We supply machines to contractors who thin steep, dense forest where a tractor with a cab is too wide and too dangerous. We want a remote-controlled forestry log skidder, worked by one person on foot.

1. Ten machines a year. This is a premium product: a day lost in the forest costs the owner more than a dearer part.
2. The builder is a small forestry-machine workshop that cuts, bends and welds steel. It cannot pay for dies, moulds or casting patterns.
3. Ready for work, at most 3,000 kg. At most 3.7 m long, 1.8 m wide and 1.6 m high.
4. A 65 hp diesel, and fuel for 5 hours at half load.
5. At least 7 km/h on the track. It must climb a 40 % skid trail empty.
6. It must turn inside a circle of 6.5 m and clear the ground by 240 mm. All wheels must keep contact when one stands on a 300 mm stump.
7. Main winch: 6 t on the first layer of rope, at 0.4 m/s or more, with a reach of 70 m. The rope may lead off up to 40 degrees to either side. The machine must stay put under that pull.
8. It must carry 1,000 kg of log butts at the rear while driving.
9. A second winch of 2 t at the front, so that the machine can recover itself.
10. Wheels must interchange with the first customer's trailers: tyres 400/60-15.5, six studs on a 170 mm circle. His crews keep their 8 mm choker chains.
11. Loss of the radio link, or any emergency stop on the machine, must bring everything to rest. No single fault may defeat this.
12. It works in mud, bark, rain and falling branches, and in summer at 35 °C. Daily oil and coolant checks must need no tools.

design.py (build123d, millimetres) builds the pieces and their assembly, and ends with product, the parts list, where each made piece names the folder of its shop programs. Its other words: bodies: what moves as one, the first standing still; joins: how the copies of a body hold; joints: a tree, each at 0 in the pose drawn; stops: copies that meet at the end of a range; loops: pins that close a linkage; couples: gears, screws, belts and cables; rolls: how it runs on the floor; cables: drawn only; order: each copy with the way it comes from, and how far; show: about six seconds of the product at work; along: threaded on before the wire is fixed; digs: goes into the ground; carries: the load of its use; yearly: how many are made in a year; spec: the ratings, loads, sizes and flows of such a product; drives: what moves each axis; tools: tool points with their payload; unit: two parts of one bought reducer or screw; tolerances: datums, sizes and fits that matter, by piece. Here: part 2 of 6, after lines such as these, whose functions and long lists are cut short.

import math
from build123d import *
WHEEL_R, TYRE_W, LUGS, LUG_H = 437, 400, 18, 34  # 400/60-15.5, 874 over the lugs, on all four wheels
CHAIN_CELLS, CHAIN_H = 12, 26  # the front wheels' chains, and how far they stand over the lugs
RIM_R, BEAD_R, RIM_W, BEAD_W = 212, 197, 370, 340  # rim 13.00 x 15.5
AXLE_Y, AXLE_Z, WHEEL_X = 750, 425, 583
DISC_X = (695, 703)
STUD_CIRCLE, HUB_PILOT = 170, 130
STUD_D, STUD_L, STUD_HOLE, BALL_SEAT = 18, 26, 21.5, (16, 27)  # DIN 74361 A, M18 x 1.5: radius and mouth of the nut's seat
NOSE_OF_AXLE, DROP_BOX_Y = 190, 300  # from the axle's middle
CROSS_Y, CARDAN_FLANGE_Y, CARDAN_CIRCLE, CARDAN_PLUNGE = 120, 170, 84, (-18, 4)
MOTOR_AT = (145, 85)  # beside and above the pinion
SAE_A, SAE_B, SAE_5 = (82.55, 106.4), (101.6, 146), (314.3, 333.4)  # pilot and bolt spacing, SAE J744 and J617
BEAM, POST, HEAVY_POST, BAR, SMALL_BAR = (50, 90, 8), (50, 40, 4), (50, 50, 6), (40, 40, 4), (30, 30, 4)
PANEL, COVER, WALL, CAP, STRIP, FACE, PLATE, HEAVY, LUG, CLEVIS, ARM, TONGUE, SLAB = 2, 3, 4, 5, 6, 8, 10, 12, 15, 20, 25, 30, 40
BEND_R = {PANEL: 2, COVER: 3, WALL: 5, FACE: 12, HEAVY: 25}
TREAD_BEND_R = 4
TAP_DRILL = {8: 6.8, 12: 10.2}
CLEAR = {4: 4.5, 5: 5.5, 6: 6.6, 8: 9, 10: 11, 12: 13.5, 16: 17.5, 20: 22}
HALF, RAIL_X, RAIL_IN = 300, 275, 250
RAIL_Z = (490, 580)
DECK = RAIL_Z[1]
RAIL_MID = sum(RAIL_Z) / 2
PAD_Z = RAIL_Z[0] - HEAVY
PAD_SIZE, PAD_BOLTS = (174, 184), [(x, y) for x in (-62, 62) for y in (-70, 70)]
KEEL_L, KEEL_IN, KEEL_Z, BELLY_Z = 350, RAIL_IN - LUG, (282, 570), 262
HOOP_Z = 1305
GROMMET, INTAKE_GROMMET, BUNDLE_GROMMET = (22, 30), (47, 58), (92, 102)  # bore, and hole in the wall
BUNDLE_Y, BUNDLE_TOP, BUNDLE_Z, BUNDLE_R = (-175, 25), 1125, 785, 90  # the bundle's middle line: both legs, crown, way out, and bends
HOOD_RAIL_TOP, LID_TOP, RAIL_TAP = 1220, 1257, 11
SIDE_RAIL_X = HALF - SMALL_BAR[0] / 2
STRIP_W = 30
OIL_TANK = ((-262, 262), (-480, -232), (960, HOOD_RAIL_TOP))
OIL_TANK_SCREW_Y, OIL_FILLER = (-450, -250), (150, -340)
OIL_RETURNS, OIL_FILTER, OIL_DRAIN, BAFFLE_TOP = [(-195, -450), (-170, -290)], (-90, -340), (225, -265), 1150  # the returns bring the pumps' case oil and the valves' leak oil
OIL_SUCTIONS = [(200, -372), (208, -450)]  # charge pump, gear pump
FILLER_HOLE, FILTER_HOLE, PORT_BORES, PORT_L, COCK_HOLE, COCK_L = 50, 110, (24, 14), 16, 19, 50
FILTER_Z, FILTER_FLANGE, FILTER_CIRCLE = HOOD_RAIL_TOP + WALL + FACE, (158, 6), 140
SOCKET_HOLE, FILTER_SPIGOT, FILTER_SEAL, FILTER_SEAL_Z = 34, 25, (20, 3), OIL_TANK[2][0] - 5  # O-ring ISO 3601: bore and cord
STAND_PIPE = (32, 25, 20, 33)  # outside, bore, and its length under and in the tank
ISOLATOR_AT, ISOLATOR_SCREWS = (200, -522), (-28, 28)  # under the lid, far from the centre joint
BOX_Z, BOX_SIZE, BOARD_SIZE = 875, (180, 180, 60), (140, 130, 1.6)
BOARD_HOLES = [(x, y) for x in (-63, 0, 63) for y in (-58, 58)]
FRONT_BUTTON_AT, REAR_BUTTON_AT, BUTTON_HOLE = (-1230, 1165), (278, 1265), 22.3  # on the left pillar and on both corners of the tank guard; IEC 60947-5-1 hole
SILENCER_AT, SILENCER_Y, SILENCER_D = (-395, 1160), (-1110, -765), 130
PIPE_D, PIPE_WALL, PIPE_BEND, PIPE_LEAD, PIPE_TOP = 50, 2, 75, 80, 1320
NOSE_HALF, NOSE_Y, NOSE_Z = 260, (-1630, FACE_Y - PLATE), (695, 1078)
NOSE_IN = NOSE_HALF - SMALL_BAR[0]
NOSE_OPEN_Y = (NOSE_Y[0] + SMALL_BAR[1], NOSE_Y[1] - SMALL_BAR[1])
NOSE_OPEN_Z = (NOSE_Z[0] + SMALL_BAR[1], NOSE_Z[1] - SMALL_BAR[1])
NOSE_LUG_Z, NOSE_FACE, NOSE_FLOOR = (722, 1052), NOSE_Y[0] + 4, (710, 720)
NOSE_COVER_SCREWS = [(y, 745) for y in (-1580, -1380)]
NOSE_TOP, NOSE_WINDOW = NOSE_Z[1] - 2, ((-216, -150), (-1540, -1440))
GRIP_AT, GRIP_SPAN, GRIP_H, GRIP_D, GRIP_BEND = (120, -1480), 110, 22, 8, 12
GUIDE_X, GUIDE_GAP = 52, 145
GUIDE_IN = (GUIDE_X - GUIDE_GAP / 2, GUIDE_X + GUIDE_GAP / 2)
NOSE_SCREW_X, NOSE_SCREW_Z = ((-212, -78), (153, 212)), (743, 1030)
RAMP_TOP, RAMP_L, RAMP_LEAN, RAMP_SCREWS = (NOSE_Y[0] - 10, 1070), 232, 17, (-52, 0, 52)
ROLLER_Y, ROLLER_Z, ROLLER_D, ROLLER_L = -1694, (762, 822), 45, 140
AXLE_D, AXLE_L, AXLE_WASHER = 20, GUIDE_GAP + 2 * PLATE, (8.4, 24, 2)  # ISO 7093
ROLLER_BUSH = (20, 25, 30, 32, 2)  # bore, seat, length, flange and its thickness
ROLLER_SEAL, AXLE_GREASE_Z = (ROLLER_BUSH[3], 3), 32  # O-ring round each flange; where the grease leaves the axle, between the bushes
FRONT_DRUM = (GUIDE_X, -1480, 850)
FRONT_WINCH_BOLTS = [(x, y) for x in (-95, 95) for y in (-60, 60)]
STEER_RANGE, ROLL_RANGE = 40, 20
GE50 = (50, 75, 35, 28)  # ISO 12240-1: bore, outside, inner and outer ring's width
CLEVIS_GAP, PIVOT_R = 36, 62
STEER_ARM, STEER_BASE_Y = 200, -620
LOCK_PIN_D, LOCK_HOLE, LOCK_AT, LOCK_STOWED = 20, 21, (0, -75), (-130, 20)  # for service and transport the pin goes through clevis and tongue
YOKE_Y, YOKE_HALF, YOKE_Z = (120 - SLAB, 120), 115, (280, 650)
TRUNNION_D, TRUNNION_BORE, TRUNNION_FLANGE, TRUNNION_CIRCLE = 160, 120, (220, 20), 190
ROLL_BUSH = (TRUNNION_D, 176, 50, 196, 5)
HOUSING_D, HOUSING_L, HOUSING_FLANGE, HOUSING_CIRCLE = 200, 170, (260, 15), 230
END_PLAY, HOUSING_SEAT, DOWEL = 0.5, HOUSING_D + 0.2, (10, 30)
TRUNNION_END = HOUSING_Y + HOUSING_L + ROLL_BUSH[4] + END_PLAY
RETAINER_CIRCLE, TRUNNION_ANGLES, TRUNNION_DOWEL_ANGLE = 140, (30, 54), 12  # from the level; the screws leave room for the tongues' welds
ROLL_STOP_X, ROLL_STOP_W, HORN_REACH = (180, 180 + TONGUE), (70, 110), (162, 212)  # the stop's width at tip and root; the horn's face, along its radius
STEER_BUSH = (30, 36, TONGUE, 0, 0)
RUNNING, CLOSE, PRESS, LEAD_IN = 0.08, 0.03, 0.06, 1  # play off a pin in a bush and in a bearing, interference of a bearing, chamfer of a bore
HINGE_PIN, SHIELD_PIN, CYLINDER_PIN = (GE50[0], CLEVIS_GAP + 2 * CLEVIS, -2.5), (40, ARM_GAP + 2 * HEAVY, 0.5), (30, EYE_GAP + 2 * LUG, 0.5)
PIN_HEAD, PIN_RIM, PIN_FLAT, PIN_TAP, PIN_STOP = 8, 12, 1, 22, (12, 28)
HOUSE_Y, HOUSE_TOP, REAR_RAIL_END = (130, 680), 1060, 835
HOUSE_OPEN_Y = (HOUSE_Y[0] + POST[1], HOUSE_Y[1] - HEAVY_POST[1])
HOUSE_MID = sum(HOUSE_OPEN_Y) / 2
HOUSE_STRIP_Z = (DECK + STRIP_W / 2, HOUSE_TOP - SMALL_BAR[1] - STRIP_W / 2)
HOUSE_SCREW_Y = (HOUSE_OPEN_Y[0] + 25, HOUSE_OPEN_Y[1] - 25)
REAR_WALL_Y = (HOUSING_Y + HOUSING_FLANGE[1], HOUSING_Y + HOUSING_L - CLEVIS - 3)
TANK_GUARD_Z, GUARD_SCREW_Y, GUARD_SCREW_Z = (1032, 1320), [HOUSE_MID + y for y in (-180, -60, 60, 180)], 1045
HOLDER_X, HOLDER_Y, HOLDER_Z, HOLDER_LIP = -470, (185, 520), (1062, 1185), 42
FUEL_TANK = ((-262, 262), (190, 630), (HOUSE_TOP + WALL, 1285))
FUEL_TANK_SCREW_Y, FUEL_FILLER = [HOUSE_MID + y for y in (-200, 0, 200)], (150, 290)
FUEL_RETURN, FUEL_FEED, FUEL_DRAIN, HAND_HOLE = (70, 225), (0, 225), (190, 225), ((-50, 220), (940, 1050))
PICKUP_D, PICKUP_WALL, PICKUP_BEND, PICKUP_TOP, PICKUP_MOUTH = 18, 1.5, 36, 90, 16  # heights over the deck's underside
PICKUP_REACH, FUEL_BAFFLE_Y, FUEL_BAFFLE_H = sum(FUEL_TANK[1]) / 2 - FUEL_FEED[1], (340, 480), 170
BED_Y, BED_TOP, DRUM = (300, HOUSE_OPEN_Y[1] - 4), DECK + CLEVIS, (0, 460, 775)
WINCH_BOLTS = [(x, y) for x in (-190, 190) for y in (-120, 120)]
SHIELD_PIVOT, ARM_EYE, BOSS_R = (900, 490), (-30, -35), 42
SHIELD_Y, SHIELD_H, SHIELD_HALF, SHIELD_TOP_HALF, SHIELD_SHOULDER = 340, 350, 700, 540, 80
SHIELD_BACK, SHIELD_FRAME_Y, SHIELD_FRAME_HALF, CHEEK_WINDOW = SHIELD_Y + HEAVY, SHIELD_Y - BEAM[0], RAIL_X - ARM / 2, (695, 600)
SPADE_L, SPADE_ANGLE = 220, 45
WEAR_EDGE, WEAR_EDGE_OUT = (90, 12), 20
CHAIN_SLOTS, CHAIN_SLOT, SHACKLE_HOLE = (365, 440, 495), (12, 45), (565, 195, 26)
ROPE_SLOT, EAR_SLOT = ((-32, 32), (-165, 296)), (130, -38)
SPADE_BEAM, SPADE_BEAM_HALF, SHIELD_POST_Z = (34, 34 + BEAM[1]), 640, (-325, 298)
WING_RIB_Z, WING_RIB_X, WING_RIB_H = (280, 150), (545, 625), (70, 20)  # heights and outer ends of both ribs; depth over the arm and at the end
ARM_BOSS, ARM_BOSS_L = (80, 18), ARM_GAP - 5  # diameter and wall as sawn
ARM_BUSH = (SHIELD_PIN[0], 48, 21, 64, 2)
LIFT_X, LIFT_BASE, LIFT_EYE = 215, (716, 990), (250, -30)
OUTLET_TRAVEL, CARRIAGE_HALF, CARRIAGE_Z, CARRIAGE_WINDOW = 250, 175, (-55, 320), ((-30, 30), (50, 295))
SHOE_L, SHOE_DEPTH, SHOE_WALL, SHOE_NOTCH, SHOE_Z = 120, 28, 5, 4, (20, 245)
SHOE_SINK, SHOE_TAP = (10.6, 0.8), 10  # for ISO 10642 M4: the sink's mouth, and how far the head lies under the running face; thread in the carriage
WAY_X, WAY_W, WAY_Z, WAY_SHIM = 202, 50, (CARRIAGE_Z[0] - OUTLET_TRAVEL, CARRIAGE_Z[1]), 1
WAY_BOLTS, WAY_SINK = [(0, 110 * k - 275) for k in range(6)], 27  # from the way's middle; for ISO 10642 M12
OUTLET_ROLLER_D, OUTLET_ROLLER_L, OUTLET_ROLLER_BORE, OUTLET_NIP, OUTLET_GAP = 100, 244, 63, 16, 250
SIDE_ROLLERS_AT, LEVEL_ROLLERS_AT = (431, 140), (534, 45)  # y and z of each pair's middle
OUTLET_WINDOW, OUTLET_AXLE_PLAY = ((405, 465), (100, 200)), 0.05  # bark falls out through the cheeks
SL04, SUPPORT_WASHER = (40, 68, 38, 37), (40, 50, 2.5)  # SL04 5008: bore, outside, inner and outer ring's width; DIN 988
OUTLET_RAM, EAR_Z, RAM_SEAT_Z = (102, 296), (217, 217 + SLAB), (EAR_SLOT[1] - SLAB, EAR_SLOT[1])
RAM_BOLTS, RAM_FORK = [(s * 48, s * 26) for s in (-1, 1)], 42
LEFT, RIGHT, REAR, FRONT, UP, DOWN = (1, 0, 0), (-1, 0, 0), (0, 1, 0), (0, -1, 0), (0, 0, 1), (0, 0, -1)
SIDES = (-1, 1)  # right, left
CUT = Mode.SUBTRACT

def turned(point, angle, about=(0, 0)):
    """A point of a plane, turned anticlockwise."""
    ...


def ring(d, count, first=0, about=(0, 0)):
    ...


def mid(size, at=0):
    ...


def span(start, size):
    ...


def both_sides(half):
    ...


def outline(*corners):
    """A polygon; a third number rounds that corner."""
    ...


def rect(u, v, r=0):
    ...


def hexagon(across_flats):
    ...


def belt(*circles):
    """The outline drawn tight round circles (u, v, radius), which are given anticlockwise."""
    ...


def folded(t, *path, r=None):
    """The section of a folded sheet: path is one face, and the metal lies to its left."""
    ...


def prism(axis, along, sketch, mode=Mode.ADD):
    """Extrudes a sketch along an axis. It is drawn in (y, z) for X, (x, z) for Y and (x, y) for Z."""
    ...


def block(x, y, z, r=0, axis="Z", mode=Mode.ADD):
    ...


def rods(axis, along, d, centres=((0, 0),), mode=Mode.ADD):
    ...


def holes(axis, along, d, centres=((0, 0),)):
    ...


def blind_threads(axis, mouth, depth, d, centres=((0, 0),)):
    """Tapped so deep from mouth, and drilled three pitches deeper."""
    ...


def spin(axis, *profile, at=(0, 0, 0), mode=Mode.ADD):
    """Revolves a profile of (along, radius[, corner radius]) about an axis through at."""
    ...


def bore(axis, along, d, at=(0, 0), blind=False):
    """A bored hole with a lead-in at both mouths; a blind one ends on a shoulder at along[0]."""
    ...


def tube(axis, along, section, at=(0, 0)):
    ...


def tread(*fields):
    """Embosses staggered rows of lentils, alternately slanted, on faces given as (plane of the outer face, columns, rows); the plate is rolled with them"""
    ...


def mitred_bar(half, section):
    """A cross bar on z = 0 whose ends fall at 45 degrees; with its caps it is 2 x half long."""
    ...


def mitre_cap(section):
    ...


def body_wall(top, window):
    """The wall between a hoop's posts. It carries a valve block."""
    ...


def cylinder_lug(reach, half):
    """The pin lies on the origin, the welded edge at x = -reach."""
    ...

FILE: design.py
def make_tail_pipe():
    """Its origin is the middle of the silencer's outlet."""
    with BuildPart() as p:
        with BuildLine() as way:
            FilletPolyline((0, -PIPE_LEAD, 0), (0, PIPE_BEND, 0), (0, PIPE_BEND, PIPE_TOP - SILENCER_AT[1]), radius=PIPE_BEND)
        with BuildSketch(Plane.XZ.offset(PIPE_LEAD)):
            Circle(PIPE_D / 2)
            Circle(PIPE_D / 2 - PIPE_WALL, mode=CUT)
        sweep(path=way.line)
    return p.part


# ---------------------------------------------------------------- Tanks
def tank_shell(tank, open_top, openings):
    """Both sides and the face that joins them; the deck closes the fourth side."""
    (x0, x1), y, (z0, z1) = tank
    path = [(x0, z1), (x0, z0), (x1, z0), (x1, z1)] if open_top else [(x1, z0), (x1, z1), (x0, z1), (x0, z0)]
    face = span(z0, COVER) if open_top else span(z1, -COVER)
    with BuildPart() as p:
        prism("Y", (y[0] + COVER, y[1] - COVER), folded(COVER, *path))
        for d, centres in openings:
            holes("Z", face, d, centres)
    return p.part


def tank_end(tank, open_top):
    (x0, x1), _, (z0, z1) = tank
    r = BEND_R[COVER] + COVER
    with BuildPart() as p:
        prism("Y", mid(COVER), outline((x0, z0, r * open_top), (x1, z0, r * open_top), (x1, z1, r * (not open_top)), (x0, z1, r * (not open_top))))
    return p.part


def make_oil_tank_shell():
    return tank_shell(OIL_TANK, True, [*((d, [at]) for d, at in zip(PORT_BORES, OIL_RETURNS)), (SOCKET_HOLE, [OIL_FILTER]), (COCK_HOLE, [OIL_DRAIN]), (STAND_PIPE[0], OIL_SUCTIONS)])


def make_oil_tank_end():
    return tank_end(OIL_TANK, True)


def make_oil_tank_baffle():
    """It parts the returns from the suction pipes; its corners are open, so that both sides drain."""
    y0, y1, low, corner = OIL_TANK[1][0] + COVER, OIL_TANK[1][1] - COVER, OIL_TANK[2][0] + COVER, 50
    with BuildPart() as p:
        prism("X", mid(COVER), outline((y0, low + corner), (y0 + corner, low), (y1 - corner, low), (y1, low + corner), (y1, BAFFLE_TOP), (y0, BAFFLE_TOP)))
    return p.part


def make_oil_tank_deck():
    """A tab on its front edge carries the isolator."""
    z, (y0, y1), (x, y) = span(HOOD_RAIL_TOP, WALL), OIL_TANK[1], ISOLATOR_AT
    with BuildPart() as p:
        block((6 - HALF, HALF - 6), (y0 - 8, y1 + 8), z, 8)
        block(mid(80, x), (y - 42, y0), z, 8)
        holes("Z", z, CLEAR[6], [*((s * SIDE_RAIL_X, y) for s in SIDES for y in OIL_TANK_SCREW_Y), *((x, y + dy) for dy in ISOLATOR_SCREWS)])
        holes("Z", z, 25, [ISOLATOR_AT])
        holes("Z", z, FILLER_HOLE, [OIL_FILLER])
        holes("Z", z, FILTER_HOLE, [OIL_FILTER])
    return p.part


FILTER_BOLTS = ring(FILTER_CIRCLE, 4, 45)


def make_filter_ring():
    """It is welded on the deck, which closes its threads."""
    z = (-FACE, 0)
    with BuildPart() as p:
        rods("Z", z, FILTER_FLANGE[0])
        holes("Z", z, FILTER_HOLE)
        holes("Z", z, 6, FILTER_BOLTS)
    return p.part


def make_fuel_tank_shell():
    return tank_shell(FUEL_TANK, False, [(FILLER_HOLE, [FUEL_FILLER])])


def make_fuel_tank_end():
    return tank_end(FUEL_TANK, False)


def make_fuel_tank_deck():
    z = span(HOUSE_TOP, WALL)
    with BuildPart() as p:
        block((1 - HALF, HALF - 1), (HOUSE_OPEN_Y[0] + 2, HOUSE_Y[1] - 1), z, 8)
        holes("Z", z, CLEAR[6], [(s * SIDE_RAIL_X, y) for s in SIDES for y in FUEL_TANK_SCREW_Y])
        holes("Z", z, COCK_HOLE, [FUEL_RETURN, FUEL_DRAIN])
        holes("Z", z, PICKUP_D, [FUEL_FEED])
    return p.part


def make_fuel_pickup():
    """It stands in the deck over the fuel cock, and draws from the tank's middle, above the water and sludge that the drain takes."""
    with BuildPart() as p:
        with BuildLine() as way:
            FilletPolyline((0, 0, 0), (0, 0, PICKUP_TOP), (0, PICKUP_REACH, PICKUP_TOP), (0, PICKUP_REACH, PICKUP_MOUTH), radius=PICKUP_BEND)
        with BuildSketch():
            Circle(PICKUP_D / 2)
            Circle(PICKUP_D / 2 - PICKUP_WALL, mode=CUT)
        sweep(path=way.line)
    return p.part


def make_fuel_tank_baffle():
    """Two of them keep the fuel round the pick-up; it passes their slot, as the pipe does."""
    half, slot = FUEL_TANK[0][1] - COVER, PICKUP_D + 6
    with BuildPart() as p:
        block((-half, half), mid(COVER), (0, FUEL_BAFFLE_H), 2, "Y")
        block(mid(slot, FUEL_FEED[0]), mid(COVER), mid(2 * (PICKUP_TOP - WALL) + slot), slot / 2, "Y", CUT)
    return p.part


# ---------------------------------------------------------------- Nose box
def make_nose_post():
    with BuildPart() as p:
        tube("Z", (NOSE_Z[0], NOSE_OPEN_Z[1]), SMALL_BAR)
    return p.part


def make_nose_top_bar():
    return mitred_bar(NOSE_HALF, SMALL_BAR)


def make_nose_cap():
    return mitre_cap(SMALL_BAR)


def make_nose_cross_bar():
    with BuildPart() as p:
        tube("X", (-NOSE_IN, NOSE_IN), SMALL_BAR)
    return p.part


def make_nose_side_bar():
    with BuildPart() as p:
        tube("Y", NOSE_OPEN_Y, SMALL_BAR)
    return p.part


def make_nose_lug():
    with BuildPart() as p:
        block((-40, 21), (0, PLATE), mid(52), 6, "Y")
        holes("Y", (0, PLATE), CLEAR[12])
    return p.part


def make_nose_floor():
    with BuildPart() as p:
        block((-NOSE_IN, NOSE_IN), NOSE_OPEN_Y, NOSE_FLOOR, 5)
        holes("Z", NOSE_FLOOR, CLEAR[10], [(FRONT_DRUM[0] + x, FRONT_DRUM[1] + y) for x, y in FRONT_WINCH_BOLTS])
        prism("Z", NOSE_FLOOR, [rect(x, mid(200, FRONT_DRUM[1]), 15) for x in ((-210, -75), (178, 212))], CUT)  # they let dirt out and air in
    return p.part


def make_nose_web():
    """It braces the box against the rope's pull, and takes the cover's screws."""
    (y0, y1), (low, high) = NOSE_OPEN_Y, NOSE_OPEN_Z
    with BuildPart() as p:
        prism("X", mid(STRIP), outline((y0, low, 3), (y1, low, 3), (y1, high - 20, 3), (y1 - 30, high - 20, 10), (y0, low + 70, 3)))
        holes("X", mid(STRIP), 6, NOSE_COVER_SCREWS)
    return p.part


def make_nose_face():
    y = span(NOSE_FACE, FACE)
    with BuildPart() as p:
        block((-NOSE_IN, NOSE_IN), y, NOSE_OPEN_Z, 2, "Y")
        block(mid(GUIDE_GAP - 16, GUIDE_X), y, (745, 850), 8, "Y", CUT)
        holes("Y", y, 8, [(x, z) for xs in NOSE_SCREW_X for x in xs for z in NOSE_SCREW_Z])
    return p.part


def nose_panel(x, screws):
    y = span(NOSE_FACE, -PANEL)
    with BuildPart() as p:
        block(x, y, (NOSE_OPEN_Z[0] + 3, NOSE_OPEN_Z[1] - 3), 3, "Y")
        holes("Y", y, CLEAR[8], [(x, z) for x in screws for z in NOSE_SCREW_Z])
    return p.part


def make_right_nose_panel():
    return nose_panel((3 - NOSE_IN, GUIDE_IN[0] - PLATE - 6), NOSE_SCREW_X[0])


def make_left_nose_panel():
    return nose_panel((GUIDE_IN[1] + PLATE + 6, NOSE_IN - 3), NOSE_SCREW_X[1])


def make_nose_cover():
    x, top, low, corner = NOSE_HALF - 2, NOSE_TOP, NOSE_OPEN_Z[0] + 2, 28
    with BuildPart() as p:
        prism("Y", (NOSE_OPEN_Y[0] + 2, NOSE_OPEN_Y[1] - 2), folded(PANEL, (x, low), (x, top - corner), (x - corner, top), (corner - x, top), (-x, top - corner), (-x, low)))
        holes("X", (-x, x), CLEAR[6], NOSE_COVER_SCREWS)
        block(*NOSE_WINDOW, span(top, -PANEL), 12, mode=CUT)  # over the winch's motor
    return p.part


def make_cover_grip():
    x0, x1 = mid(GRIP_SPAN)
    with BuildPart() as p:
        with BuildLine() as way:
            FilletPolyline((x0, 0, 0), (x0, 0, GRIP_H), (x1, 0, GRIP_H), (x1, 0, 0), radius=GRIP_BEND)
        with BuildSketch(Plane((x0, 0, 0))):
            Circle(GRIP_D / 2)
        sweep(path=way.line)
    return p.part


SILL_Z = span(NOSE_OPEN_Z[0], STRIP)
RAMP_FOOT = turned((RAMP_TOP[0], RAMP_TOP[1] - RAMP_L), -RAMP_LEAN, RAMP_TOP)


def make_guide_cheek():
    top, tip = NOSE_Z[1] - 3, ROLLER_Y - 26
    with BuildPart() as p:
        prism("X", mid(PLATE), outline((NOSE_FACE, SILL_Z[1]), (NOSE_FACE, NOSE_OPEN_Z[1]), (NOSE_Y[0], NOSE_OPEN_Z[1]), (NOSE_Y[0], top), (RAMP_TOP[0] - 6, top, 3), (tip, RAMP_FOOT[1] - 8, 20), (tip, SILL_Z[1])))
        holes("X", mid(PLATE), AXLE_D, [(ROLLER_Y, z) for z in ROLLER_Z])
    return p.part


def make_guide_sill():
    with BuildPart() as p:
        x0, x1, tip = GUIDE_IN[0] - PLATE - 5, GUIDE_IN[1] + PLATE + 5, ROLLER_Y - 30
        prism("Z", SILL_Z, outline((x0, NOSE_FACE), (x0, NOSE_FACE - 6), (x0 - 22, NOSE_FACE - 30, 8), (x0, tip, 8), (x1, tip, 8), (x1, NOSE_FACE)))
    return p.part


def make_guide_ramp():
    """It hangs from its origin, the middle of its upper front edge."""
    with BuildPart() as p:
        block(mid(GUIDE_GAP), (0, STRIP), (-RAMP_L, 0), 1, "Y")
        holes("Y", (0, STRIP), 14, [(0, 45 - RAMP_L)])
        holes("Y", (0, STRIP), 5, [(x, -12) for x in RAMP_SCREWS])
    return p.part


def make_ramp_strip():
    with BuildPart() as p:
        block(mid(GUIDE_GAP - 14), (-PANEL, 0), (-23, -1), 2, "Y")
        holes("Y", (-PANEL, 0), CLEAR[5], [(x, -12) for x in RAMP_SCREWS])
    return p.part


def make_ramp_lip():
    with BuildPart() as p:
        block(mid(GUIDE_GAP), (-STRIP, 0), span(-RAMP_L, 14), 1, "Y")
    return p.part


def make_guide_roller():
    with BuildPart() as p:
        Cylinder(ROLLER_D / 2, ROLLER_L)
        Cylinder(ROLLER_BUSH[1] / 2, ROLLER_L, mode=CUT)
        chamfer(p.edges().filter_by(GeomType.CIRCLE).group_by(Edge.radius.fget)[-1], 2)
        chamfer(p.edges().filter_by(GeomType.CIRCLE).group_by(Edge.radius.fget)[0], 0.5)
    return p.part


AXLE_TAP = 18


def tapped_axle(d, length, thread, depth):
    """It passes through both cheeks, which carry it; a screw at each end keeps it there."""
    with BuildPart() as p:
        Cylinder(d / 2, length)
        chamfer(p.edges().filter_by(GeomType.CIRCLE), 1)
        for s in SIDES:
            holes("Z", span(s * length / 2, -s * depth), thread)
            holes("Z", span(s * length / 2, -s * (depth + 5)), TAP_DRILL[thread])
    return p.part


def make_roller_axle():
    with BuildPart() as p:
        add(tapped_axle(AXLE_D - RUNNING, AXLE_L, 8, AXLE_TAP))
        holes("Z", (AXLE_GREASE_Z - 2, AXLE_L / 2), 5)
        holes("X", (0, AXLE_D), 3, [(0, AXLE_GREASE_Z)])
    return p.part


# ---------------------------------------------------------------- Pins and bushes
def bush_radii(inside, seat):
    """Oversize in its seat by a five-hundredth; the bore is turned larger by as much, since it closes on pressing."""
    tight = min(round(seat / 500, 2), 0.09)
    return (inside + tight) / 2, (seat + tight) / 2


def bush_profile(inside, seat, length, flange, thick):
    """It enters toward +z, and its flange lies under z = 0."""
    r, out = bush_radii(inside, seat)
    back = [(-thick, r + 0.5), (-thick, flange / 2), (0, flange / 2), (0, out)] if flange else [(0, r + 0.5), (0, out)]
    return [(0.5 - thick, r), *back, (length - 1, out), (length, out - 0.5), (length, r + 0.5), (length - 0.5, r)]


def bush(sizes):
    with BuildPart() as p:
        spin("Z", *bush_profile(*sizes))
    return p.part


def make_roller_bush():
    return bush(ROLLER_BUSH)


def make_roll_bush():
    return bush(ROLL_BUSH)


def make_steering_bush():
    return bush(STEER_BUSH)


def make_arm_bush():
    return bush(ARM_BUSH)


def pin(d, grip, over, play=RUNNING):
    """The head stands on z = 0, the shank points to -z."""
    r, head, end = (d - play) / 2, (d + PIN_RIM) / 2, -grip - over
    with BuildPart() as p:
        spin("Z", (end, 0), (end, r - 1), (end + 2, r), (0, r), (0, head), (PIN_HEAD - 1, head), (PIN_HEAD, head - 1), (PIN_HEAD, 0))
        holes("Z", span(end, PIN_TAP), 12)
        holes("Z", span(end, PIN_TAP + 5), 10.2)
        holes("Z", span(PIN_HEAD, -9), 6)  # for the grease nipple
        holes("Z", (-grip / 2 - 2, PIN_HEAD), 5)
        holes("X", (0, d), 3, [(0, -grip / 2)])
        if over > 0:
            block((d / 2 + PIN_FLAT, d), mid(2 * d), (0, PIN_HEAD), mode=CUT)
    return p.part


def make_pin_stop():
    with BuildPart() as p:
        block((0, PIN_STOP[0]), mid(PIN_STOP[1]), (0, FACE), 2)
    return p.part


def make_hinge_pin():
    return pin(*HINGE_PIN, play=CLOSE)


def make_shield_pin():
    return pin(*SHIELD_PIN)


def make_cylinder_pin():
    return pin(*CYLINDER_PIN)


def pin_cap(d):
    with BuildPart() as p:
        rods("Z", (0, STRIP), d + PIN_RIM)
        holes("Z", (0, STRIP), CLEAR[12])
    return p.part


def make_hinge_pin_cap():
    return pin_cap(HINGE_PIN[0])


def make_shield_pin_cap():
    return pin_cap(SHIELD_PIN[0])


def make_cylinder_pin_cap():
    return pin_cap(CYLINDER_PIN[0])


# ---------------------------------------------------------------- Centre joint
def tongue(*more):
    """The bearing's middle is the origin; it goes in from above, on to a shoulder."""
    z = (GE50[3] / 2 - TONGUE, GE50[3] / 2)
    with BuildPart() as p:
        prism("Z", z, belt((0, 0, PIVOT_R), (YOKE_HALF - 12, YOKE_Y[0], 0), (12 - YOKE_HALF, YOKE_Y[0], 0), *more))
        holes("Z", z, GE50[1] - 6)
        bore("Z", mid(GE50[3]), GE50[1] - PRESS, blind=True)
        for x, y, _ in more:
            bore("Z", z, STEER_BUSH[1], (x, y))
    return p.part


def make_upper_tongue():
    """With the steering arm, and a nose for the lock pin."""
    z, root = (GE50[3] / 2 - TONGUE, GE50[3] / 2), -45
    with BuildPart() as p:
        add(tongue((-STEER_ARM, 0, 34)))
        prism("Z", z, belt((-38, root, 0), (*LOCK_AT, 27), (38, root, 0)))
        holes("Z", z, LOCK_HOLE, [LOCK_AT, LOCK_STOWED])
    return p.part


def make_lower_tongue():
    return tongue()


def in_four_quarters(d, *angles):
    """Places on a circle, at angles above and below the level on both sides."""
    return both_sides([turned((d / 2, 0), s * a) for a in angles for s in SIDES])


TRUNNION_BOLTS, RETAINER_BOLTS, HOUSING_BOLTS = in_four_quarters(TRUNNION_CIRCLE, *TRUNNION_ANGLES), ring(RETAINER_CIRCLE, 8, 22.5), ring(HOUSING_CIRCLE, 8, 22.5)
TRUNNION_DOWELS, RETAINER_DOWELS, DOWEL_HOLE = in_four_quarters(TRUNNION_CIRCLE, TRUNNION_DOWEL_ANGLE), ring(RETAINER_CIRCLE, 4), DOWEL[1] / 2 + 1  # they carry only the bushes' drag


def make_yoke_plate():
    """Two horns on each side straddle a roll stop. One of each pair meets it, so that the stop's torque passes no screw or dowel."""
    (low, top), (root, tip) = (z - AXLE_Z for z in YOKE_Z), (turned((r, ROLL_STOP_W[0] / 2), ROLL_RANGE) for r in HORN_REACH)
    half = [(tip[0], low, 10), (tip[0], -tip[1]), (root[0], -root[1], 12), (*root, 12), tip, (tip[0], -low - 10, 10), (YOKE_HALF, 20 - low, 20), (YOKE_HALF, top, 10)]
    with BuildPart() as p:
        prism("Y", YOKE_Y, outline(*both_sides(half)))
        holes("Y", YOKE_Y, TRUNNION_BORE + 10)
        holes("Y", YOKE_Y, CLEAR[12], TRUNNION_BOLTS)
        holes("Y", YOKE_Y, DOWEL[0], TRUNNION_DOWELS)
    return p.part


TRUNNION_L, RETAINER_TAP = TRUNNION_END - YOKE_Y[1], 20
TRUNNION_PROFILE = [(0, TRUNNION_BORE / 2), (0, TRUNNION_FLANGE[0] / 2), (TRUNNION_FLANGE[1], TRUNNION_FLANGE[0] / 2), (TRUNNION_FLANGE[1], TRUNNION_D / 2 - RUNNING),
                    (TRUNNION_L - 2, TRUNNION_D / 2 - RUNNING), (TRUNNION_L, TRUNNION_D / 2 - 1), (TRUNNION_L, TRUNNION_BORE / 2)]


def make_trunnion():
    with BuildPart() as p:
        spin("Z", *TRUNNION_PROFILE)
        holes("Z", (0, TRUNNION_FLANGE[1]), 12, TRUNNION_BOLTS)
        holes("Z", span(TRUNNION_L, -RETAINER_TAP), 10, RETAINER_BOLTS)
        holes("Z", span(TRUNNION_L, -RETAINER_TAP - 5), 8.5, RETAINER_BOLTS)
        holes("Z", (0, TRUNNION_FLANGE[1]), DOWEL[0], TRUNNION_DOWELS)
        for x, y in RETAINER_DOWELS:  # reamed, and ending in the drill's point
            spin("Z", (0, 0), (0, DOWEL[0] / 2), (-DOWEL_HOLE, DOWEL[0] / 2), (-DOWEL_HOLE - 3, 0), at=(x, y, TRUNNION_L), mode=CUT)
    return p.part


HOUSING_PROFILE = [(1, ROLL_BUSH[1] / 2), (0, ROLL_BUSH[1] / 2 + 0.5), (0, HOUSING_FLANGE[0] / 2), (HOUSING_FLANGE[1], HOUSING_FLANGE[0] / 2), (HOUSING_FLANGE[1], HOUSING_D / 2),
                   (HOUSING_L - 1, HOUSING_D / 2), (HOUSING_L, HOUSING_D / 2 - 1), (HOUSING_L, ROLL_BUSH[1] / 2 + 0.5), (HOUSING_L - 1, ROLL_BUSH[1] / 2)]


def make_roll_housing():
    with BuildPart() as p:
        spin("Z", *HOUSING_PROFILE)
        holes("Z", (0, HOUSING_FLANGE[1]), 12, HOUSING_BOLTS)
        holes("Y", (-HOUSING_D, 0), 6, [(0, HOUSING_L / 2)])  # grease, into the room between the bushes
    return p.part


def make_roll_retainer():
    y = (0, CLEVIS)
    with BuildPart() as p:
        rods("Y", y, ROLL_BUSH[3])
        holes("Y", y, TRUNNION_BORE - 8)
        holes("Y", y, CLEAR[10], RETAINER_BOLTS)
        holes("Y", y, DOWEL[0], RETAINER_DOWELS)
    return p.part


def make_roll_stop():
    """It reaches forward from the rear frame's first bulkhead, between the yoke's horns."""
    (tip, root), nose, neck, wall = (w / 2 for w in ROLL_STOP_W), YOKE_Y[0] + 2, YOKE_Y[1] + 8, REAR_WALL_Y[0]
    with BuildPart() as p:
        prism("X", mid(TONGUE), outline((nose, -tip, 5), (neck, -tip, 15), (wall, -root), (wall, root), (neck, tip, 15), (nose, tip, 5)))
    return p.part


# ---------------------------------------------------------------- Rear frame
def make_rear_rail():
    with BuildPart() as p:
        tube("Y", (HOUSE_Y[0] + CAP, REAR_RAIL_END), BEAM, (0, RAIL_MID))
    return p.part


BULKHEAD_JIG_HOLES = [(s * 190, s * 90) for s in SIDES]


def make_rear_bulkhead():
    """The roll housing is screwed to the first; the key reaches its screws through the second's holes."""
    y = (0, CLEVIS)
    with BuildPart() as p:
        block((-KEEL_IN, KEEL_IN), y, (KEEL_Z[0] - AXLE_Z, DECK - 2 - AXLE_Z), 3, "Y")
        bore("Y", y, HOUSING_SEAT)
        holes("Y", y, CLEAR[12], HOUSING_BOLTS)
        holes("Y", y, CLEAR[6], BULKHEAD_JIG_HOLES)
    return p.part


def make_lift_beam():
    with BuildPart() as p:
        tube("X", (-RAIL_IN, RAIL_IN), BEAM)
    return p.part


def make_rear_post():
    with BuildPart() as p:
        tube("Z", (DECK, HOUSE_TOP), HEAVY_POST)
    return p.part


def make_housing_rail():
    """A solid bar, drawn for the left side and turned round for the right."""
    w = SMALL_BAR[0]
    with BuildPart() as p:
        block(mid(w), [y - HOUSE_MID for y in HOUSE_OPEN_Y], span(HOUSE_TOP, -w))
        blind_threads("Z", HOUSE_TOP, -RAIL_TAP, 6, [(0, y - HOUSE_MID) for y in FUEL_TANK_SCREW_Y])
        blind_threads("X", w / 2, -RAIL_TAP, 6, [(y - HOUSE_MID, GUARD_SCREW_Z) for y in GUARD_SCREW_Y])
    return p.part


def make_housing_strip():
    with BuildPart() as p:
        block(mid(STRIP), (HOUSE_OPEN_Y[0] + 4, HOUSE_OPEN_Y[1] - 4), mid(STRIP_W), 2, "X")
        holes("X", mid(STRIP), 6, [(y, 0) for y in HOUSE_SCREW_Y])
    return p.part


def make_housing_front():
    """The fuel cock and the drain are reached through its window."""
    with BuildPart() as p:
        add(body_wall(HOOP_Z - 15, HAND_HOLE))
        holes("Y", mid(WALL), BUNDLE_GROMMET[1], [(0, BUNDLE_Z)])
    return p.part


def make_winch_bed():
    z = (DECK, BED_TOP)
    with BuildPart() as p:
        block((-RAIL_X, RAIL_X), BED_Y, z, 10)
        block(mid(220), mid(240, DRUM[1]), z, 25, mode=CUT)
        holes("Z", z, CLEAR[16], [(x, DRUM[1] + y) for x, y in WINCH_BOLTS])
    return p.part

def make_outer_cheek():
    """It carries the shield's pivot, and braces the rear post by two slanting bars."""
    x, (y, z), low, front, (edge, sill) = mid(HEAVY), SHIELD_PIVOT, RAIL_Z[0] + 8, HOUSE_OPEN_Y[1] + 10, CHEEK_WINDOW
    with BuildPart() as p:
        prism("X", x, outline((front, low, 5), (y - 50, low, 6), (y - 50, z - BOSS_R, 40), (y + 50, z - BOSS_R, 40), (y + 50, 665, 60), (HOUSE_Y[1], 965, 10), (front, 965, 5)))
        prism("X", x, [outline((edge, 903, 8), (918, 655, 15), (918, 610, 10), (890, 610, 10), (edge, 827, 10)), outline((edge, 782, 10), (edge, sill, 10), (859, sill, 10))], CUT)
        bore("X", x, SHIELD_PIN[0], SHIELD_PIVOT)
    return p.part


def make_inner_cheek():
    (y, z), x, (low, high) = SHIELD_PIVOT, mid(HEAVY), mid(BEAM[1] - 2 * BEAM[2], RAIL_MID)
    with BuildPart() as p:
        prism("X", x, outline((y - 200, low, 5), (y - 50, low, 6), (y - 50, z - BOSS_R, 40), (y + 50, z - BOSS_R, 40), (y + 50, high, 70), (y - 200, high, 5)))
        bore("X", x, SHIELD_PIN[0], SHIELD_PIVOT)
    return p.part


def make_base_lug():
    return cylinder_lug(LIFT_BASE[0] - HOUSE_Y[1], 37)


HOUSE_SCREWS = [(y, z) for y in HOUSE_SCREW_Y for z in HOUSE_STRIP_Z]


def housing_panel():
    with BuildPart() as p:
        block(mid(PANEL), (HOUSE_OPEN_Y[0] + 2, HOUSE_OPEN_Y[1] - 2), (DECK + 2, HOUSE_TOP - SMALL_BAR[1] - 2), 3, "X")
        holes("X", mid(PANEL), CLEAR[6], HOUSE_SCREWS)
    return p.part


def make_right_housing_panel():
    return housing_panel()


def make_left_housing_panel():
    return housing_panel()


def make_tank_guard():
    x, front, rear, (low, top) = HALF + COVER, HOUSE_OPEN_Y[0] + 2, HOUSE_Y[1] + COVER, TANK_GUARD_Z
    y, z = (front + rear) / 2 - 4, top - 125
    with BuildPart() as p:
        prism("Z", TANK_GUARD_Z, folded(COVER, (x, front), (x, rear), (-x, rear), (-x, front), r=TREAD_BEND_R))
        holes("X", (-x, x), CLEAR[6], [(y, GUARD_SCREW_Z) for y in GUARD_SCREW_Y])
        holes("Y", span(rear, -COVER), BUTTON_HOLE, [(s * REAR_BUTTON_AT[0], REAR_BUTTON_AT[1]) for s in SIDES])
        tread((Plane((-x, y, z), FRONT, RIGHT), 10, 9), (Plane((x, y, z), REAR, LEFT), 10, 9), (Plane((0, rear, z), RIGHT, REAR), 10, 9))
    return p.part


HOLDER_IN = -HALF - COVER


def make_holder_wall():
    """With its floor it holds a chain saw or the choker chains."""
    (y0, y1), low, top = HOLDER_Y, HOLDER_Z[0] + COVER, HOLDER_Z[1]
    inner, lifted = HOLDER_IN - 4, low + TREAD_BEND_R
    with BuildPart() as p:
        prism("Z", (lifted, top), folded(COVER, (inner, y1), (HOLDER_X, y1), (HOLDER_X, y0), (inner, y0), r=TREAD_BEND_R))
        x = (inner + HOLDER_X) / 2 + 4
        tread((Plane((HOLDER_X, (y0 + y1) / 2, (lifted + top) / 2), FRONT, RIGHT), 6, 4), (Plane((x, y0, top - 35), LEFT, FRONT), 3, 2), (Plane((x, y1, top - 35), RIGHT, REAR), 3, 2))
    return p.part


def make_holder_floor():
    (y0, y1), z, r = HOLDER_Y, HOLDER_Z[0], TREAD_BEND_R
    fold, ends = HOLDER_IN - COVER - r, (y0 + r + 4, y1 - r - 4)
    with BuildPart() as p:
        prism("X", (HOLDER_X + 12, fold - 14), folded(COVER, (y0 - COVER, z + HOLDER_LIP), (y0 - COVER, z), (y1 + COVER, z), (y1 + COVER, z + HOLDER_LIP), r=r))
        prism("Y", ends, folded(COVER, (HOLDER_X, z), (HOLDER_IN - COVER, z), (HOLDER_IN - COVER, TANK_GUARD_Z[0]), r=r))
        holes("X", span(HOLDER_IN, -COVER), CLEAR[6], [(y, GUARD_SCREW_Z) for y in GUARD_SCREW_Y if y0 < y < y1])
    return p.part


# ---------------------------------------------------------------- Shield and rope outlet
def make_shield_plate():
    y, tip = (SHIELD_Y, SHIELD_BACK), on_spade(0, SPADE_L - WEAR_EDGE_OUT)
    with BuildPart() as p:
        prism("X", (-SHIELD_HALF, SHIELD_HALF), folded(HEAVY, (SHIELD_Y, SHIELD_H), (SHIELD_Y, -SHIELD_H), tip))
        prism("Y", y, [outline((s * SHIELD_TOP_HALF, SHIELD_H), (s * SHIELD_HALF, SHIELD_SHOULDER), (s * SHIELD_HALF, SHIELD_H)) for s in SIDES], CUT)
        prism("Y", y, [rect(mid(CHAIN_SLOT[0], s * x), mid(2 * CHAIN_SLOT[1], SHIELD_H), CHAIN_SLOT[0] / 2) for s in SIDES for x in CHAIN_SLOTS], CUT)
        holes("Y", y, SHACKLE_HOLE[2], [(s * SHACKLE_HOLE[0], SHACKLE_HOLE[1]) for s in SIDES])
        (x0, x1), (z0, z1) = ROPE_SLOT
        prism("Y", y, outline((x0, z0, 20), (x1, z0, 20), (x1, EAR_SLOT[1], 8), (*EAR_SLOT, 5), (EAR_SLOT[0], z1, 5), (x0, z1, 20)), CUT)
    return p.part


def on_spade(depth, along):
    """A point so far in front of the spade, and so far down from its fold."""
    return turned((SHIELD_Y - depth, -SHIELD_H - along), SPADE_ANGLE, (SHIELD_Y, -SHIELD_H))


def make_shield_arm():
    """Its foot is notched for the spade's beam; the lift cylinder's pin is reached through its window."""
    x, top = mid(ARM), SHIELD_POST_Z[1] + HEAVY_POST[1]
    corners = [on_spade(BEAM[0], SPADE_BEAM[1]), on_spade(BEAM[0], SPADE_BEAM[0]), on_spade(0, SPADE_BEAM[0]), (SHIELD_Y, -SHIELD_H), (SHIELD_Y, top), (SHIELD_FRAME_Y, top)]
    with BuildPart() as p:
        prism("X", x, belt((*ARM_EYE, ARM_BOSS[0] / 2 - 8), *((*c, 0) for c in corners)))
        prism("X", x, outline((40, ARM_EYE[1], 30), (SHIELD_FRAME_Y, -300, 20), (SHIELD_FRAME_Y, 260, 20)), CUT)
        holes("X", x, ARM_BOSS[0], [ARM_EYE])
    return p.part


def make_arm_boss():
    with BuildPart() as p:
        rods("Z", mid(ARM_BOSS_L), ARM_BOSS[0])
        bore("Z", mid(ARM_BOSS_L), ARM_BUSH[1])
    return p.part


def make_spade_beam():
    with BuildPart() as p:
        tube("X", (-SPADE_BEAM_HALF, SPADE_BEAM_HALF), BEAM)
    return p.part


def make_shield_top_beam():
    with BuildPart() as p:
        tube("X", (-SHIELD_FRAME_HALF, SHIELD_FRAME_HALF), HEAVY_POST)
    return p.part


def make_shield_post():
    with BuildPart() as p:
        tube("Z", SHIELD_POST_Z, BEAM)
    return p.part


def make_lift_lug():
    return cylinder_lug(SHIELD_FRAME_Y - LIFT_EYE[0], 70)


def make_ram_seat():
    """It lies in the corner between plate and post; the cylinder goes into its fork from the front. The outer prong is short, to let the lift cylinder's pin pass."""
    (x, y), x0, x1, r = OUTLET_RAM, ROPE_SLOT[0][1] + 4, SHIELD_FRAME_HALF - BEAM[1], RAM_FORK / 2
    with BuildPart() as p:
        prism("Z", RAM_SEAT_Z, outline((x0, y - 44, 12), (x - r, y - 44, 6), (x - r, y + r, r), (x + r, y + r, r), (x + r, y - 26, 6), (x1 - 14, y - 26), (x1, y - 12), (x1, SHIELD_Y), (x0, SHIELD_Y)))
        holes("Z", RAM_SEAT_Z, 12, [(x + dx, y + dy) for dx, dy in RAM_BOLTS])
    return p.part


def wing_rib(end):
    """On the shield's back, from the way out behind the chain slots. It is deepest over the arm, which takes its load."""
    x, (deep, shallow) = WAY_X + WAY_W / 2, WING_RIB_H
    with BuildPart() as p:
        prism("Z", mid(CLEVIS), outline((x, 0), (end, 0), (end, shallow, 10), (RAIL_X + 40, deep, 30), (x + 30, deep, 10), (x, TONGUE)))
    return p.part


def make_upper_wing_rib():
    return wing_rib(WING_RIB_X[0])


def make_lower_wing_rib():
    return wing_rib(WING_RIB_X[1])


def way_strip(x, thick, hole, corner=3):
    with BuildPart() as p:
        block(x, mid(thick), mid(WAY_Z[1] - WAY_Z[0]), corner, "Y")
        holes("Y", mid(thick), hole, WAY_BOLTS)
    return p.part


def make_way_spacer():
    return way_strip(mid(WAY_W), TONGUE, 12, corner=0)


def make_way_shim():
    """It sets the carriage's play, and is taken out when the shoes have worn."""
    return way_strip(mid(WAY_W - 6), WAY_SHIM, CLEAR[12])


def countersink(axis, face, mouth, hole, at=(0, 0, 0)):
    """At 90 degrees, in a face that looks along the axis."""
    low = face - (mouth - hole) / 2
    spin(axis, (face, 0), (face, mouth / 2), (low, hole / 2), (low, 0), at=at, mode=CUT)


def make_way_keeper():
    """Its screws are sunk, since the logs strike this face."""
    with BuildPart() as p:
        add(way_strip((CARRIAGE_HALF - SHOE_DEPTH - WAY_X, WAY_W / 2 - 3), HEAVY, CLEAR[12]))
        for x, z in WAY_BOLTS:
            countersink("Y", HEAVY / 2, WAY_SINK, CLEAR[12], (x, 0, z))
    return p.part


CARRIAGE_Y = span(SHIELD_BACK + WAY_SHIM / 2 + SHOE_WALL, CLEVIS)
SHOE_X = CARRIAGE_HALF - SHOE_NOTCH


def make_way_shoe():
    """A channel that sits in a notch of the carriage's edge, on x = 0. It runs dry, and wipes the way."""
    with BuildPart() as p:
        block(span(SHOE_WALL, -SHOE_DEPTH), mid(CLEVIS + 2 * SHOE_WALL), mid(SHOE_L))
        block((-SHOE_DEPTH, 0), mid(CLEVIS), mid(SHOE_L), mode=CUT)
        holes("X", (0, SHOE_WALL), CLEAR[4])
        countersink("X", SHOE_WALL, SHOE_SINK[0], CLEAR[4])
    return p.part


def make_carriage():
    with BuildPart() as p:
        block((-CARRIAGE_HALF, CARRIAGE_HALF), CARRIAGE_Y, CARRIAGE_Z, 8, "Y")
        block(CARRIAGE_WINDOW[0], CARRIAGE_Y, CARRIAGE_WINDOW[1], 12, "Y", CUT)
        prism("Y", CARRIAGE_Y, [rect(span(s * SHOE_X, s * SHOE_NOTCH), mid(SHOE_L + 1, z)) for s in SIDES for z in SHOE_Z], CUT)
        for s in SIDES:
            blind_threads("X", s * SHOE_X, -s * SHOE_TAP, 4, [(sum(CARRIAGE_Y) / 2, z) for z in SHOE_Z])
    return p.part


def make_carriage_ear():
    x, y = OUTLET_RAM
    with BuildPart() as p:
        prism("Z", EAR_Z, belt((x, y, 26), (x + 24, CARRIAGE_Y[0], 0), (x - 66, CARRIAGE_Y[0], 0)))
        holes("Z", EAR_Z, CLEAR[20], [OUTLET_RAM])
    return p.part


ROLLER_PAIR, AXLE_BOSS_R = mid(OUTLET_ROLLER_D + OUTLET_NIP), 40
LEVEL_AXLES = [(LEVEL_ROLLERS_AT[0], LEVEL_ROLLERS_AT[1] + z) for z in ROLLER_PAIR]
OUTLET_AXLE_L = OUTLET_GAP + 2 * LUG + END_PLAY


def make_outlet_cheek():
    """Its bosses are smaller than the rollers, and a notch lies between them, so that the rope meets no fixed edge."""
    (y, low), (_, high), r, top = *LEVEL_AXLES, AXLE_BOSS_R, SIDE_ROLLERS_AT[1] + OUTLET_GAP / 2 + LUG + 6
    notch = (high - low) / 2 - r
    with BuildPart() as p:
        prism("X", mid(LUG), outline((CARRIAGE_Y[1], low - r), (y + r, low - r, r), (y + r, low + r, r), (y - notch, low + r, notch), (y - notch, high - r, notch), (y + r, high - r, r),
                                     (y + r, high + r / 2, r), (SIDE_ROLLERS_AT[0] + r + 6, top, 10), (CARRIAGE_Y[1], top)))
        block(mid(LUG), *OUTLET_WINDOW, 15, "X", CUT)
        for at in LEVEL_AXLES:
            bore("X", mid(LUG), SL04[0], at)
    return p.part


def make_outlet_bridge():
    """One lies under the side rollers and one over them, between the cheeks."""
    y = SIDE_ROLLERS_AT[0]
    with BuildPart() as p:
        block(mid(OUTLET_GAP), (CARRIAGE_Y[1], y + AXLE_BOSS_R), mid(LUG), 3)
        for x in ROLLER_PAIR:
            bore("Z", mid(LUG), SL04[0], (x, y))
    return p.part


OUTLET_SEAT = (SL04[1] - CLOSE, (SL04[2] + SL04[3]) / 2)  # diameter and depth


def make_outlet_roller():
    half, r, seat, floor = OUTLET_ROLLER_L / 2, OUTLET_ROLLER_D / 2, OUTLET_SEAT[0] / 2, OUTLET_ROLLER_L / 2 - OUTLET_SEAT[1]
    with BuildPart() as p:
        spin("Z", *both_sides([(floor, OUTLET_ROLLER_BORE / 2), (floor, seat), (half - LEAD_IN, seat), (half, seat + LEAD_IN), (half, r - 3), (half - 3, r)]))
    return p.part


def make_outlet_axle():
    return tapped_axle(SL04[0] - OUTLET_AXLE_PLAY, OUTLET_AXLE_L, 12, PIN_TAP)


def make_stop_board():
    with BuildPart() as p:
        block(mid(BOARD_SIZE[0]), mid(BOARD_SIZE[1]), (0, BOARD_SIZE[2]))
        holes("Z", (0, BOARD_SIZE[2]), 4.3, BOARD_HOLES)
    return p.part


# ---------------------------------------------------------------- Wheels, bought
def tyre():
    """The chevrons point forward at the top."""
    radius, w, bead, root, crown_r, flat, shoulder = WHEEL_R, TYRE_W / 2, BEAD_W / 2, 300, 210, 65, 355
    carcass = [(flat, radius - LUG_H, 180), (w - 6, shoulder, 40), (w - 2, 272, 110), (bead + 6, RIM_R + 6), (bead, RIM_R - 4), (bead, BEAD_R)]
    lug = [(-40, -64), (-28, -92), (2, -100), (50, -65), (98, -8), (155, 24), (235, 37), (235, 98), (136, 80), (61, 40), (12, -16)]
    with BuildSketch() as crown:
        add(rect(mid(2 * (flat + crown_r)), (-50, radius), crown_r))
        add(rect(mid(TYRE_W), (root - 12, radius)), mode=Mode.INTERSECT)
        fillet(crown.vertices().group_by(Axis.Y)[1], 8)
    with BuildPart() as one:
        prism("Z", (root, radius + 5), outline(*lug))
        draft(one.faces().filter_by(Axis.Z, reverse=True), Plane.XY.offset(radius - 113), 8)
        revolve(crown.sketch, Axis.X, mode=Mode.INTERSECT)
    lugs = [one.part, mirror(one.part, Plane.YZ)]
    with BuildPart() as p:
        spin("X", *both_sides(carcass))
        add([Rot(k * 180 / LUGS, 0, 0) * lugs[k % 2] for k in range(2 * LUGS)])
        spin("X", *both_sides([(flat, radius - LUG_H - 21), (w - 24, shoulder - 17), (w - 20, 272), (bead - 25, RIM_R), (bead - 25, BEAD_R - 5)]), mode=CUT)
    return p.part


def make_front_tyre():
    return tyre()


def make_rear_tyre():
    return tyre()


BALL_LIFT = math.sqrt(BALL_SEAT[0] ** 2 - BALL_SEAT[1] ** 2 / 4)  # the seat's centre over the disc


def make_rim():
    """Its outer side is +x."""
    w, bead, (back, face) = RIM_W / 2, BEAD_W / 2, (x - WHEEL_X for x in DISC_X)
    flange = [(bead, BEAD_R), (bead, RIM_R - 5), (bead + 7, RIM_R, 4), (w, RIM_R, 3), (w, RIM_R - 7, 3), (bead + 7, RIM_R - 9, 2), (bead + 5, BEAD_R - 5, 5)]
    far = [(-c[0], *c[1:]) for c in flange[::-1]]
    with BuildPart() as p:
        spin("X", (135, BEAD_R), *flange, (141, BEAD_R - 5, 8), (128, 171, 8), (-44, 171), (-64, BEAD_R - 5), *far, (-60, BEAD_R), (-40, 176), (123, 176))
        spin("X", (back, HUB_PILOT / 2 + 0.2), (face, HUB_PILOT / 2 + 0.2), (face, 146, 12), (face - 14, 160, 8), (face - 14, 173), (back - 14, 173), (back - 14, 156), (back, 142))
        holes("X", (back, face), STUD_HOLE, ring(STUD_CIRCLE, 6))
        with Locations([(face + BALL_LIFT, *at) for at in ring(STUD_CIRCLE, 6)]):
            Sphere(BALL_SEAT[0], rotation=(0, 90, 0), mode=CUT)
        holes("X", (back, face), 32, [(0, 118)])
        spin("X", (face, 0), (face + 24, 0), (face + 24, 6), (face + 6, 6), (face + 6, 16), (face + 30, 16), (face + 30, 21), (face, 21), at=(0, 0, -120))  # valve in its guard
    return p.part


WHEEL_NUT_Z = (-4, 21)


def make_wheel_nut():
    """DIN 74361 A; z = 0 is the face of the rim's disc."""
    with BuildPart() as p:
        with Locations((0, 0, BALL_LIFT)):
            Sphere(BALL_SEAT[0])
        rods("Z", (WHEEL_NUT_Z[0], 5), 28, mode=Mode.INTERSECT)
        prism("Z", (5, WHEEL_NUT_Z[1]), hexagon(24))
        holes("Z", WHEEL_NUT_Z, STUD_D)
    return p.part


CHAIN_BED = [(0, 447), (70, 447), (118, 441), (170, 420), (206, 394), (211, 350), (207, 290)]  # x and radius of the chain's middle line
CHAIN_LEVER = [(295, 47), (255, 57), (295, 72)]  # radius and angle of the tension lever's ends and knee


def chain_point(across, angle):
    """A point of the chain, so far across the tread from its middle."""
    left = abs(across)
    for a, b in zip(CHAIN_BED, CHAIN_BED[1:]):
        if left <= math.dist(a, b) or b == CHAIN_BED[-1]:
            t = min(left / math.dist(a, b), 1)
            return Vector(math.copysign(a[0] + (b[0] - a[0]) * t, across), *turned((0, a[1] + (b[1] - a[1]) * t), angle))
        left -= math.dist(a, b)


def make_tyre_chain():
    """A net of hexagons with studded square links on the tread, drawn tight by a side chain with a tension lever on each wall."""
    cell, wire, side = 360 / CHAIN_CELLS, 7, sum(map(math.dist, CHAIN_BED, CHAIN_BED[1:]))
    strands = [((-52, 0), (52, 0), 3, True)]
    for s in SIDES:
        strands += [((s * 52, 0), (s * 90, cell / 2), 4, True), ((s * 90, cell / 2), (s * 52, cell), 4, True), ((s * 90, cell / 2), (s * side, cell / 2), 7, False), ((s * side, cell / 2), (s * side, 1.5 * cell), 4, False)]
    links = []
    for start, end, count, studded in strands:
        points = [chain_point(*(u + (v - u) * k / count for u, v in zip(start, end))) for k in range(count + 1)]
        for k, (a, b) in enumerate(zip(points, points[1:])):
            along, middle, inner = (b - a).normalized(), (a + b) / 2, (b - a).length - 3
            out = Vector(middle.X, 0, 0) if abs(middle.X) > TYRE_W / 2 + 4 else Vector(middle.X / 3, middle.Y, middle.Z)
            lean = along.cross(out).normalized().rotate(Axis((0, 0, 0), along), 45 if k % 2 else -45)
            u, v = inner / 2 + wire, 4.5 + wire
            stud = [(4, v), (2, v + 7), (-2, v + 7), (-4, v)] if studded else []
            link = Face(outline((-u, -v, v), (u, -v, v), (u, v, v), *stud, (-u, v, v)).outer_wire(), [rect(mid(inner), mid(9), 4.5).outer_wire()])
            links.append(Solid.extrude(Plane(middle - lean * (wire / 2), along, lean) * link, lean * wire))
    with BuildPart() as one:
        add(links)
    with BuildPart() as p:
        add([Rot(k * cell, 0, 0) * one.part for k in range(CHAIN_CELLS)])
        lever = folded(HEAVY, *(turned((0, r), a) for r, a in CHAIN_LEVER), r=40)
        for s in SIDES:
            prism("X", mid(wire + 1, s * CHAIN_BED[-1][0]), lever)
    return p.part


# ---------------------------------------------------------------- Axles and drive line, bought
SHAFT_D, PINION_END = 40, AXLE_Y - CARDAN_FLANGE_Y
CARDAN_BOLTS, LOCK_PORT = ring(CARDAN_CIRCLE, 4, 45), (45, -138, 62)
MOTOR_BOLTS = [(MOTOR_AT[0] + s * SAE_B[1] / 2, MOTOR_AT[1]) for s in SIDES]


def make_axle_housing():
    """Its nose points to +y. Planetary stages and lock lie beside the differential."""
    top, end = PAD_Z - AXLE_Z, DISC_X[0] - 15
    with BuildPart() as p:
        spin("X", *both_sides([(42, 125, 40), (80, 98), (168, 98), (168, 90), (180, 90), (186, 50), (570, 50), (600, 62), (end, 62), (end, 0)]))
        spin("Y", (60, 0), (60, 92), (150, 66), (NOSE_OF_AXLE - 15, 66), (NOSE_OF_AXLE - 15, 85), (NOSE_OF_AXLE, 85), (NOSE_OF_AXLE, 0))
        rods("Y", (-150, -100), 44, [(LOCK_PORT[0], 30)])  # cylinder of the lock
        rods("Z", (30, LOCK_PORT[2]), 12, [LOCK_PORT[:2]])
        for s in SIDES:
            block(mid(PAD_SIZE[0], s * RAIL_X), mid(PAD_SIZE[1]), (top - 20, top), 15)
        holes("Z", (top - 20, top), CLEAR[16], [(s * RAIL_X + x, y) for s in SIDES for x, y in PAD_BOLTS])
        holes("X", mid(2 * end), SHAFT_D + 0.1)
        holes("X", mid(140.4), 150)
        holes("Y", (0, 80.2), 84)
        holes("Y", (0, NOSE_OF_AXLE), SHAFT_D + 0.1)
    return p.part
